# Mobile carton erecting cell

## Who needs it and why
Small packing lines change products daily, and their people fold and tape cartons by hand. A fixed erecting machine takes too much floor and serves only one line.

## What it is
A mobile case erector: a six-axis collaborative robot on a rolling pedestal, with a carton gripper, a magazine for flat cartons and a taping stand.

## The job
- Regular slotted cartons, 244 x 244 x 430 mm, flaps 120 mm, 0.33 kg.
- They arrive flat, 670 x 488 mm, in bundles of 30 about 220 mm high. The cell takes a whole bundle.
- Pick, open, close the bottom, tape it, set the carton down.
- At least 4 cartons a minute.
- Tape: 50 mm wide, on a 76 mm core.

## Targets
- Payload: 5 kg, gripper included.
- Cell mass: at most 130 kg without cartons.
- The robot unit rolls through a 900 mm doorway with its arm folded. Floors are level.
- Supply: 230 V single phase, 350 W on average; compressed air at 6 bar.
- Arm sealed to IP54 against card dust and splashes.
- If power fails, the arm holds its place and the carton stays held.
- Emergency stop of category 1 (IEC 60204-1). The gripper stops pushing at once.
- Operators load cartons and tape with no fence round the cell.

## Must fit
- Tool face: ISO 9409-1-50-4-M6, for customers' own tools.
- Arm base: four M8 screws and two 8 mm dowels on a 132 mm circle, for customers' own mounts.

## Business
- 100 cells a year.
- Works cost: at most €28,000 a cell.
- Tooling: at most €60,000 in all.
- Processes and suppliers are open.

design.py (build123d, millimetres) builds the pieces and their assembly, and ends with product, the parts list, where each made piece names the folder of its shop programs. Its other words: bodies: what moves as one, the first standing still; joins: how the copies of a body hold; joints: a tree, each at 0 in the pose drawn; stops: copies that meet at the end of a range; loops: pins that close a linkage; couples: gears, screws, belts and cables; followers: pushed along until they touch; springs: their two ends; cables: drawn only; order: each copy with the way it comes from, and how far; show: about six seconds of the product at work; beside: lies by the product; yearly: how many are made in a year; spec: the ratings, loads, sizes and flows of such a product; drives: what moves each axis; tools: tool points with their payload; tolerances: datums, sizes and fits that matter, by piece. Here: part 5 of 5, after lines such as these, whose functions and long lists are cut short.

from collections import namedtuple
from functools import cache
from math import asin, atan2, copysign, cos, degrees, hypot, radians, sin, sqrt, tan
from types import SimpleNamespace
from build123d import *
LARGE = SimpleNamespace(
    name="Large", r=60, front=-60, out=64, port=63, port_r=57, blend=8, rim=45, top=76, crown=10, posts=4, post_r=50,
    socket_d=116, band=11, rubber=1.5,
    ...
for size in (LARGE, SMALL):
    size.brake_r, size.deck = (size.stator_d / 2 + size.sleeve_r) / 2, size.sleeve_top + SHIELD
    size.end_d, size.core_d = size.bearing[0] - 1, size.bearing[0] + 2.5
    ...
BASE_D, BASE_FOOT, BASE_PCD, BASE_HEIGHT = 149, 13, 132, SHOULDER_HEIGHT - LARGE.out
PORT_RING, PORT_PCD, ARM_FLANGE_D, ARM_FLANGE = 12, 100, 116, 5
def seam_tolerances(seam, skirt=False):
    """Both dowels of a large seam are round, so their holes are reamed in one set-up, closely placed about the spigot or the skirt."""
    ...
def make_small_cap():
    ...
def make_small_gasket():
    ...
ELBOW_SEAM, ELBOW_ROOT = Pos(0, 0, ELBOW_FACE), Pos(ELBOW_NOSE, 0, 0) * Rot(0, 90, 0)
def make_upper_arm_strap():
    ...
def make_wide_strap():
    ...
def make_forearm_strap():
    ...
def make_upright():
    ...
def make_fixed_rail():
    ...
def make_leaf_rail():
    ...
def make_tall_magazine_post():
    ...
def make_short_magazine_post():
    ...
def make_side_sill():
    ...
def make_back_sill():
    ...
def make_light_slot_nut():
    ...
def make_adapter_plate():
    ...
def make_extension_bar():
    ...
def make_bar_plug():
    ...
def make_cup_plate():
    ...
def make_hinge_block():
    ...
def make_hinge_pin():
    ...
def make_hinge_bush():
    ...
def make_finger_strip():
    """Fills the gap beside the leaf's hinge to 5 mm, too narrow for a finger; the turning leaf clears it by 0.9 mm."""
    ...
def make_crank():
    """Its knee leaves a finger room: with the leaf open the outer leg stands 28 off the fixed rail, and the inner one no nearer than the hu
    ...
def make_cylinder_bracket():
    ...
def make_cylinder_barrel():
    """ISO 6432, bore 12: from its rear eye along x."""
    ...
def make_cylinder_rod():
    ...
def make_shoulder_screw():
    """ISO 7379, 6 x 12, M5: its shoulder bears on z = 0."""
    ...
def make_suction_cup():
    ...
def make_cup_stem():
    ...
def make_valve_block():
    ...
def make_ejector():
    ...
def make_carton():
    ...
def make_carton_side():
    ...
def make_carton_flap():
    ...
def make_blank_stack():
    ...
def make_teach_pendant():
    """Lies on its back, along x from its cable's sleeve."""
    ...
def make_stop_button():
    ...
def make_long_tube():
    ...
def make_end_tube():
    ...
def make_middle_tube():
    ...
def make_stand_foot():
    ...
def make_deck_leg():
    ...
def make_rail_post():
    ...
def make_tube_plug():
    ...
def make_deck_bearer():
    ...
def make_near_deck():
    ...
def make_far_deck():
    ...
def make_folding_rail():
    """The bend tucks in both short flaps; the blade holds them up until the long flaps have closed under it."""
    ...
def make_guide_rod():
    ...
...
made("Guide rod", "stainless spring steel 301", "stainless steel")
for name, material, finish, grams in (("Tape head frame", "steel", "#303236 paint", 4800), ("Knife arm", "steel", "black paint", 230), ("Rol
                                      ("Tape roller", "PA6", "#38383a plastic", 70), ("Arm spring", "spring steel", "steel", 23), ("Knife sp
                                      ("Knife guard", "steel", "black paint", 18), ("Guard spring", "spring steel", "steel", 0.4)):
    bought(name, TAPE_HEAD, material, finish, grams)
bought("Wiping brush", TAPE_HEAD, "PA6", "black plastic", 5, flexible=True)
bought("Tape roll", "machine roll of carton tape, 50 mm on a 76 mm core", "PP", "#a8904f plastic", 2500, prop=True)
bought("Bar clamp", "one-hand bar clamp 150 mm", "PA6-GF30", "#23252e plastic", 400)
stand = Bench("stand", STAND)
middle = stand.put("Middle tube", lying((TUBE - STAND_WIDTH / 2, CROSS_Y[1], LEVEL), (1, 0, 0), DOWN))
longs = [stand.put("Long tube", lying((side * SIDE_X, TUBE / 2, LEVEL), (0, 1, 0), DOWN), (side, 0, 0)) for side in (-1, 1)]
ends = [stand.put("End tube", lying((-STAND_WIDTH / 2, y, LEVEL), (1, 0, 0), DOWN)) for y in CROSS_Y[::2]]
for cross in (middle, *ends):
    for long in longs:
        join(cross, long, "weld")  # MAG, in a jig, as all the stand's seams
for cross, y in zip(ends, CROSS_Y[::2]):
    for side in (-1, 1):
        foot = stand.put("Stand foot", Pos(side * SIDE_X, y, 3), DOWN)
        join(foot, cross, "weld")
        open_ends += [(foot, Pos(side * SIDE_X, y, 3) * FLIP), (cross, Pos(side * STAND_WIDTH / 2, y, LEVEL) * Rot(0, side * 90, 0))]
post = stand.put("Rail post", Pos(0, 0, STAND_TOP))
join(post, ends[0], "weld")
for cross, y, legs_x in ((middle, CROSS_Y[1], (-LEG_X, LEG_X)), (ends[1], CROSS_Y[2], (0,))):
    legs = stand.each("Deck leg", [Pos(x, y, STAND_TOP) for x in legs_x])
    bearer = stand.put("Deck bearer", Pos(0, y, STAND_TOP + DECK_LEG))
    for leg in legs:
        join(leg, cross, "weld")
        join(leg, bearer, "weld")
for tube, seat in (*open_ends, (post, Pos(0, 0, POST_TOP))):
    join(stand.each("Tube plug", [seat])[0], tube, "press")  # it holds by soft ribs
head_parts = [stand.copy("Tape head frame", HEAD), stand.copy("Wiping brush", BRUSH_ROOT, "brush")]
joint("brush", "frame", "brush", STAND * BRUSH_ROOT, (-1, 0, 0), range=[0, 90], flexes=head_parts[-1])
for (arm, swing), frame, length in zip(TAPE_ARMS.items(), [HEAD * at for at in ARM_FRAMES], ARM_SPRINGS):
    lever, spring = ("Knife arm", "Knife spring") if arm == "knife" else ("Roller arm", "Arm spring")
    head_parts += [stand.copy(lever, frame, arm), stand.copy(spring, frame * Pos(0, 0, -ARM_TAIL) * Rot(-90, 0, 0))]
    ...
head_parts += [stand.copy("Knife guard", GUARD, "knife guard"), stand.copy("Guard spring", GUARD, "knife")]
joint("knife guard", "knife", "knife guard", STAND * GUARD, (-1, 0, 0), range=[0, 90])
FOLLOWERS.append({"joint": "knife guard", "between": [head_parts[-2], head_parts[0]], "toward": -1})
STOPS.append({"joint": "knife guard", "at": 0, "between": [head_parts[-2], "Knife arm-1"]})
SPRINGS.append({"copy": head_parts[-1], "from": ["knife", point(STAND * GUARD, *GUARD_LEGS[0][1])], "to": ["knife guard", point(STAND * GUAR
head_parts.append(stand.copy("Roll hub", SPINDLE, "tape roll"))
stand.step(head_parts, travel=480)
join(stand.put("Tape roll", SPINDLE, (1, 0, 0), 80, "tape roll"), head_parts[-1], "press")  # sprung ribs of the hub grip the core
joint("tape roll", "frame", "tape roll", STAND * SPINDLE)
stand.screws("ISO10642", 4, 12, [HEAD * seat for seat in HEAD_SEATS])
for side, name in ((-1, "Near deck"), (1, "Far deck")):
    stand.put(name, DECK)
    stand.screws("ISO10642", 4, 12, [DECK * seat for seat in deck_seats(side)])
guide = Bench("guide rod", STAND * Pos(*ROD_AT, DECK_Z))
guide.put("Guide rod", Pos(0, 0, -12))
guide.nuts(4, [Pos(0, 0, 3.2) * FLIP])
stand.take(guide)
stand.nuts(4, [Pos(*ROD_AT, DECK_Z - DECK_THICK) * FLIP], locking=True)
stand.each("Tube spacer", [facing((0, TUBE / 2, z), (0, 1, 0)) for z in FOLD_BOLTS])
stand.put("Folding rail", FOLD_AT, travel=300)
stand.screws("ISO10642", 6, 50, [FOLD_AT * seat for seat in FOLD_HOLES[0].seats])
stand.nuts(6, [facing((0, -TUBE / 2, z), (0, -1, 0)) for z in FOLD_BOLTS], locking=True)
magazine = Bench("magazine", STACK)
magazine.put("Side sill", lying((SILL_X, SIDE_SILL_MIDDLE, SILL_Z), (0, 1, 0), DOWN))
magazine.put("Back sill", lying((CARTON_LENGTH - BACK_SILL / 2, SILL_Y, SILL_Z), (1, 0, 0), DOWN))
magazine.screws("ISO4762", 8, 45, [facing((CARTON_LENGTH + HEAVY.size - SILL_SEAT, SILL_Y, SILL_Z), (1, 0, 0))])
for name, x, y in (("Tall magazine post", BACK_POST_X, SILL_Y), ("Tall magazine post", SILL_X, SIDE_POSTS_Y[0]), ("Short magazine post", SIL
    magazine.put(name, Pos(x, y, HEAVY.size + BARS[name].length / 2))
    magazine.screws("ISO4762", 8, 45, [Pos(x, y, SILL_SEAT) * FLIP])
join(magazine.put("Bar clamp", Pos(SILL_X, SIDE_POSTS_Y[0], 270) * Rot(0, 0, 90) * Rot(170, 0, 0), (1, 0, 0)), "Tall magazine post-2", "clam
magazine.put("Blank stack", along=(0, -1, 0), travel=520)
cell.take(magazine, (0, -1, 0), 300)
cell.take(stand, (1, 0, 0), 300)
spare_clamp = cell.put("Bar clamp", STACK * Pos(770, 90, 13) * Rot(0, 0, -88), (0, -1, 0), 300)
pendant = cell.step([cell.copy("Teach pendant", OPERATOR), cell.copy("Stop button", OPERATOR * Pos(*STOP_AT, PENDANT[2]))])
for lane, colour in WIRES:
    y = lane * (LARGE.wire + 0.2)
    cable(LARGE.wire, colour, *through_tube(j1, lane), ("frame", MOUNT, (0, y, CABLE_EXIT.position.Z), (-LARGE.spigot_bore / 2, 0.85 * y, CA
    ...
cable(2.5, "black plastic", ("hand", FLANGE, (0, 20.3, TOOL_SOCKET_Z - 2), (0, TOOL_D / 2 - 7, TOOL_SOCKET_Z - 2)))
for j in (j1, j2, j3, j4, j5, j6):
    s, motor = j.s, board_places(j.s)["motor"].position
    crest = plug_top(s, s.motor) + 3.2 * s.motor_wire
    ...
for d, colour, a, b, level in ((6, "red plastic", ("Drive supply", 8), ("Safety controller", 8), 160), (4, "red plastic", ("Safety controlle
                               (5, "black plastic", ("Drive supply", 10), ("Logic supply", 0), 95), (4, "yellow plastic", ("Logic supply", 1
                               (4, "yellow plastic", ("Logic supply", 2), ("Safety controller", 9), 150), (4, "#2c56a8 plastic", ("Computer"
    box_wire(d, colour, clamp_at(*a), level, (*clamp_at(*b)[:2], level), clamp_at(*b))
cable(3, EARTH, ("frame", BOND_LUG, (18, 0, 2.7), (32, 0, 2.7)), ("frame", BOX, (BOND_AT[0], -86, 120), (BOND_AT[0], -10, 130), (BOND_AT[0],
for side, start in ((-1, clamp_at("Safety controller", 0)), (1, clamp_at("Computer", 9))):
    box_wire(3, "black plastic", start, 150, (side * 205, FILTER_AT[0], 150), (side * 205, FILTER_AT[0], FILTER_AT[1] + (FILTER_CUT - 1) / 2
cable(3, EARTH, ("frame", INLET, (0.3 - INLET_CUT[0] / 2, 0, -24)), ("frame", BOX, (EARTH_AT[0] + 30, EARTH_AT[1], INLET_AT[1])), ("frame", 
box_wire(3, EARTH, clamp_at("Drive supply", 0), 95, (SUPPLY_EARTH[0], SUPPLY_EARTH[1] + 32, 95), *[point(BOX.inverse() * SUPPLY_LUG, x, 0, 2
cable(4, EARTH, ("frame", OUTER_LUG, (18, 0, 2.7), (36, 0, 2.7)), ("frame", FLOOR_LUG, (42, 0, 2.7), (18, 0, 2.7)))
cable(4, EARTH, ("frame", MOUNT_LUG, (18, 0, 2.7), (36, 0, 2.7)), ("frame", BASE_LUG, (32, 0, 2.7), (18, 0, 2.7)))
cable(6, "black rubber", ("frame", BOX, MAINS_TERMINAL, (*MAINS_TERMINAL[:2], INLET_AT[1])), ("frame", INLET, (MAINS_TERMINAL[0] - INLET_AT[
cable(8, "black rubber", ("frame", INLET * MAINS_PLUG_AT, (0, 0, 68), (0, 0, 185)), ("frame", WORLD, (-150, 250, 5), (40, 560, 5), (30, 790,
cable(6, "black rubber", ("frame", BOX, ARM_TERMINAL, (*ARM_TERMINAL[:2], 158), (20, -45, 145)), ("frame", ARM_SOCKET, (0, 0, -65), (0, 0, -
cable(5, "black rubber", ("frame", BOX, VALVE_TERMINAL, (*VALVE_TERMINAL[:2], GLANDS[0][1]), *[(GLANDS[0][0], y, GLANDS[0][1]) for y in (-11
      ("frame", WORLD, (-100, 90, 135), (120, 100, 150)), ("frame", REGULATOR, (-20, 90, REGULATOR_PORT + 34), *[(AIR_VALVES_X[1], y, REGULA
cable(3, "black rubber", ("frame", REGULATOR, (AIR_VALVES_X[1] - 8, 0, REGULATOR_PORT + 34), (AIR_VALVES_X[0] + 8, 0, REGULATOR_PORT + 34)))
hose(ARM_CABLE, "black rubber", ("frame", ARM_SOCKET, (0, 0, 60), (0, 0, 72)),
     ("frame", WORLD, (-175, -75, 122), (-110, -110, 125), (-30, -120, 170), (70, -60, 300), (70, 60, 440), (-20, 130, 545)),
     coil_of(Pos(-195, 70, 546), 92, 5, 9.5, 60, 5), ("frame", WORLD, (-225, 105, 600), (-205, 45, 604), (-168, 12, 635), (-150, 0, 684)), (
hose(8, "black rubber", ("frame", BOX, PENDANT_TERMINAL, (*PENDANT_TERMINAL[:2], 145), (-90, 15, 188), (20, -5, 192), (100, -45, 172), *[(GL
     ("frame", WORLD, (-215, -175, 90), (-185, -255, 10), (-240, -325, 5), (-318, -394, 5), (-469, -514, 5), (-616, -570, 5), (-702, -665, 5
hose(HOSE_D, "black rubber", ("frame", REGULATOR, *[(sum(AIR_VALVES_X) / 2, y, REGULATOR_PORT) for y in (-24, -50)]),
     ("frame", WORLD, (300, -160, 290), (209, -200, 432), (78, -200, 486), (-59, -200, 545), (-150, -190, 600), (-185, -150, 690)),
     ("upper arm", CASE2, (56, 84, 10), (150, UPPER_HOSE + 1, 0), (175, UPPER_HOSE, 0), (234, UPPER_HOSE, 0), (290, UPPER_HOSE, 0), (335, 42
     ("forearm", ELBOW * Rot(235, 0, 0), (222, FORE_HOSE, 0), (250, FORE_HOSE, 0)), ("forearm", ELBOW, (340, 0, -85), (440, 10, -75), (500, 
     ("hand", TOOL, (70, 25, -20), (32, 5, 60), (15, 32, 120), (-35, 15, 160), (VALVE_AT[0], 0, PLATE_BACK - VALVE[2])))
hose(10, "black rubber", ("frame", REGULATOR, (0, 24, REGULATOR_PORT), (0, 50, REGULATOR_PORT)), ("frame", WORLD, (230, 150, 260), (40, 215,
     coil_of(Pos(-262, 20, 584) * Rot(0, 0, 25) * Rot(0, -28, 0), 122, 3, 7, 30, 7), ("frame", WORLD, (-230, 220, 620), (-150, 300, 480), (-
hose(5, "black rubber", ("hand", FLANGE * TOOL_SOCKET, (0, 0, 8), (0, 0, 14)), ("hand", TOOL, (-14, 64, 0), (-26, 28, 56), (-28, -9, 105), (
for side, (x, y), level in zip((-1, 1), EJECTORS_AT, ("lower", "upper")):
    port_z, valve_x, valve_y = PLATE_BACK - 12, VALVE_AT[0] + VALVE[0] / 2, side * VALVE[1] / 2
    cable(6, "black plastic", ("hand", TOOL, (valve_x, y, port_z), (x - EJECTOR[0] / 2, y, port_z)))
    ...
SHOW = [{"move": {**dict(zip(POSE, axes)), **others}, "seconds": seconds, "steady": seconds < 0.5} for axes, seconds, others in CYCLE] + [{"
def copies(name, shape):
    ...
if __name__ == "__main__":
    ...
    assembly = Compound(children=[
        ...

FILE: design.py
        *copies("Small gasket", make_small_gasket()),  # Small gasket
        *copies("Small cap", make_small_cap()),  # Small cap
        *copies("Adapter plate", make_adapter_plate()),  # Adapter plate
        *copies("Extension bar", make_extension_bar()),  # Extension bar
        *copies("Bar plug", make_bar_plug()),  # Bar plug
        *copies("Countersunk screw M4x25", make_screw("ISO10642", 4, 25)),  # Countersunk screw M4x25
        *copies("Cap screw M6x16", make_screw("ISO4762", 6, 16)),  # Cap screw M6x16
        *copies("Upright", make_upright()),  # Upright
        *copies("Leaf rail", make_leaf_rail()),  # Leaf rail
        *copies("Cap screw M5x25", make_screw("ISO4762", 5, 25)),  # Cap screw M5x25
        *copies("Light slot nut", make_light_slot_nut()),  # Light slot nut
        *copies("Crank", make_crank()),  # Crank
        *copies("Cup plate", make_cup_plate()),  # Cup plate
        *copies("Valve block", make_valve_block()),  # Valve block
        *copies("Ejector", make_ejector()),  # Ejector
        *copies("Cup stem", make_cup_stem()),  # Cup stem
        *copies("Suction cup", make_suction_cup()),  # Suction cup
        *copies("Fixed rail", make_fixed_rail()),  # Fixed rail
        *copies("Cylinder bracket", make_cylinder_bracket()),  # Cylinder bracket
        *copies("Hinge block", make_hinge_block()),  # Hinge block
        *copies("Cap screw M5x45", make_screw("ISO4762", 5, 45)),  # Cap screw M5x45
        *copies("Hinge bush", make_hinge_bush()),  # Hinge bush
        *copies("Hinge pin", make_hinge_pin()),  # Hinge pin
        *copies("Finger strip", make_finger_strip()),  # Finger strip
        *copies("Cylinder barrel", make_cylinder_barrel()),  # Cylinder barrel
        *copies("Cylinder rod", make_cylinder_rod()),  # Cylinder rod
        *copies("Shoulder screw", make_shoulder_screw()),  # Shoulder screw
        *copies("Upper arm strap", make_upper_arm_strap()),  # Upper arm strap
        *copies("Wide strap", make_wide_strap()),  # Wide strap
        *copies("Forearm strap", make_forearm_strap()),  # Forearm strap
        *copies("Carton", make_carton()),  # Carton
        *copies("Carton side", make_carton_side()),  # Carton side
        *copies("Carton flap", make_carton_flap()),  # Carton flap
        *copies("Middle tube", make_middle_tube()),  # Middle tube
        *copies("Long tube", make_long_tube()),  # Long tube
        *copies("End tube", make_end_tube()),  # End tube
        *copies("Stand foot", make_stand_foot()),  # Stand foot
        *copies("Rail post", make_rail_post()),  # Rail post
        *copies("Deck leg", make_deck_leg()),  # Deck leg
        *copies("Deck bearer", make_deck_bearer()),  # Deck bearer
        *copies("Tube plug", make_tube_plug()),  # Tube plug
        *copies("Tape head frame", make_tape_head_frame()),  # Tape head frame

        *copies("Wiping brush", make_wiping_brush()),  # Wiping brush
        *copies("Roller arm", make_roller_arm()),  # Roller arm
        *copies("Arm spring", make_arm_spring()),  # Arm spring
        *copies("Tape roller", make_tape_roller()),  # Tape roller
        *copies("Knife arm", make_knife_arm()),  # Knife arm
        *copies("Knife spring", make_knife_spring()),  # Knife spring
        *copies("Knife guard", make_knife_guard()),  # Knife guard
        *copies("Guard spring", make_guard_spring()),  # Guard spring
        *copies("Roll hub", make_roll_hub()),  # Roll hub
        *copies("Tape roll", make_tape_roll()),  # Tape roll
        *copies("Countersunk screw M4x12", make_screw("ISO10642", 4, 12)),  # Countersunk screw M4x12
        *copies("Near deck", make_near_deck()),  # Near deck
        *copies("Far deck", make_far_deck()),  # Far deck
        *copies("Guide rod", make_guide_rod()),  # Guide rod
        *copies("Nut M4", make_nut(4)),  # Nut M4
        *copies("Locking nut M4", make_locking_nut(4)),  # Locking nut M4
        *copies("Folding rail", make_folding_rail()),  # Folding rail
        *copies("Countersunk screw M6x50", make_screw("ISO10642", 6, 50)),  # Countersunk screw M6x50
        *copies("Side sill", make_side_sill()),  # Side sill
        *copies("Back sill", make_back_sill()),  # Back sill
        *copies("Cap screw M8x45", make_screw("ISO4762", 8, 45)),  # Cap screw M8x45
        *copies("Tall magazine post", make_tall_magazine_post()),  # Tall magazine post
        *copies("Short magazine post", make_short_magazine_post()),  # Short magazine post
        *copies("Bar clamp", make_bar_clamp()),  # Bar clamp
        *copies("Blank stack", make_blank_stack()),  # Blank stack
        *copies("Teach pendant", make_teach_pendant()),  # Teach pendant
        *copies("Stop button", make_stop_button()),  # Stop button
    ])

product = {
    "name": "Mobile cobot case erector cell",
    "yearly": 100,
    "pieces": PIECES, "bodies": BODIES, "joins": JOINS, "joints": JOINTS, "drives": DRIVES, "couples": COUPLES,
    "followers": FOLLOWERS, "loops": LOOPS, "stops": STOPS, "springs": SPRINGS, "cables": CABLES, "order": cell.steps,
    "tools": [{"on": tool_flange, "at": point(TOOL, 0, 0, 0), "payload_kg": 5}],
    "beside": [spare_clamp, *pendant],
    "show": SHOW,
    "tolerances": {"Large output flange": seam_tolerances(Pos(0, 0, -LARGE.out), True), "Base": seam_tolerances(Pos(0, 0, BASE_HEIGHT)),
                   "Port ring": seam_tolerances(Pos(0, 0, PORT_RING)), "Elbow bend": seam_tolerances(ELBOW_SEAM)},
    "spec": {"grams": 115000, "volts": 230, "watts": 350, "mates": [[tool_flange, "PCD 50"], [base, "PCD 132"]]},
}
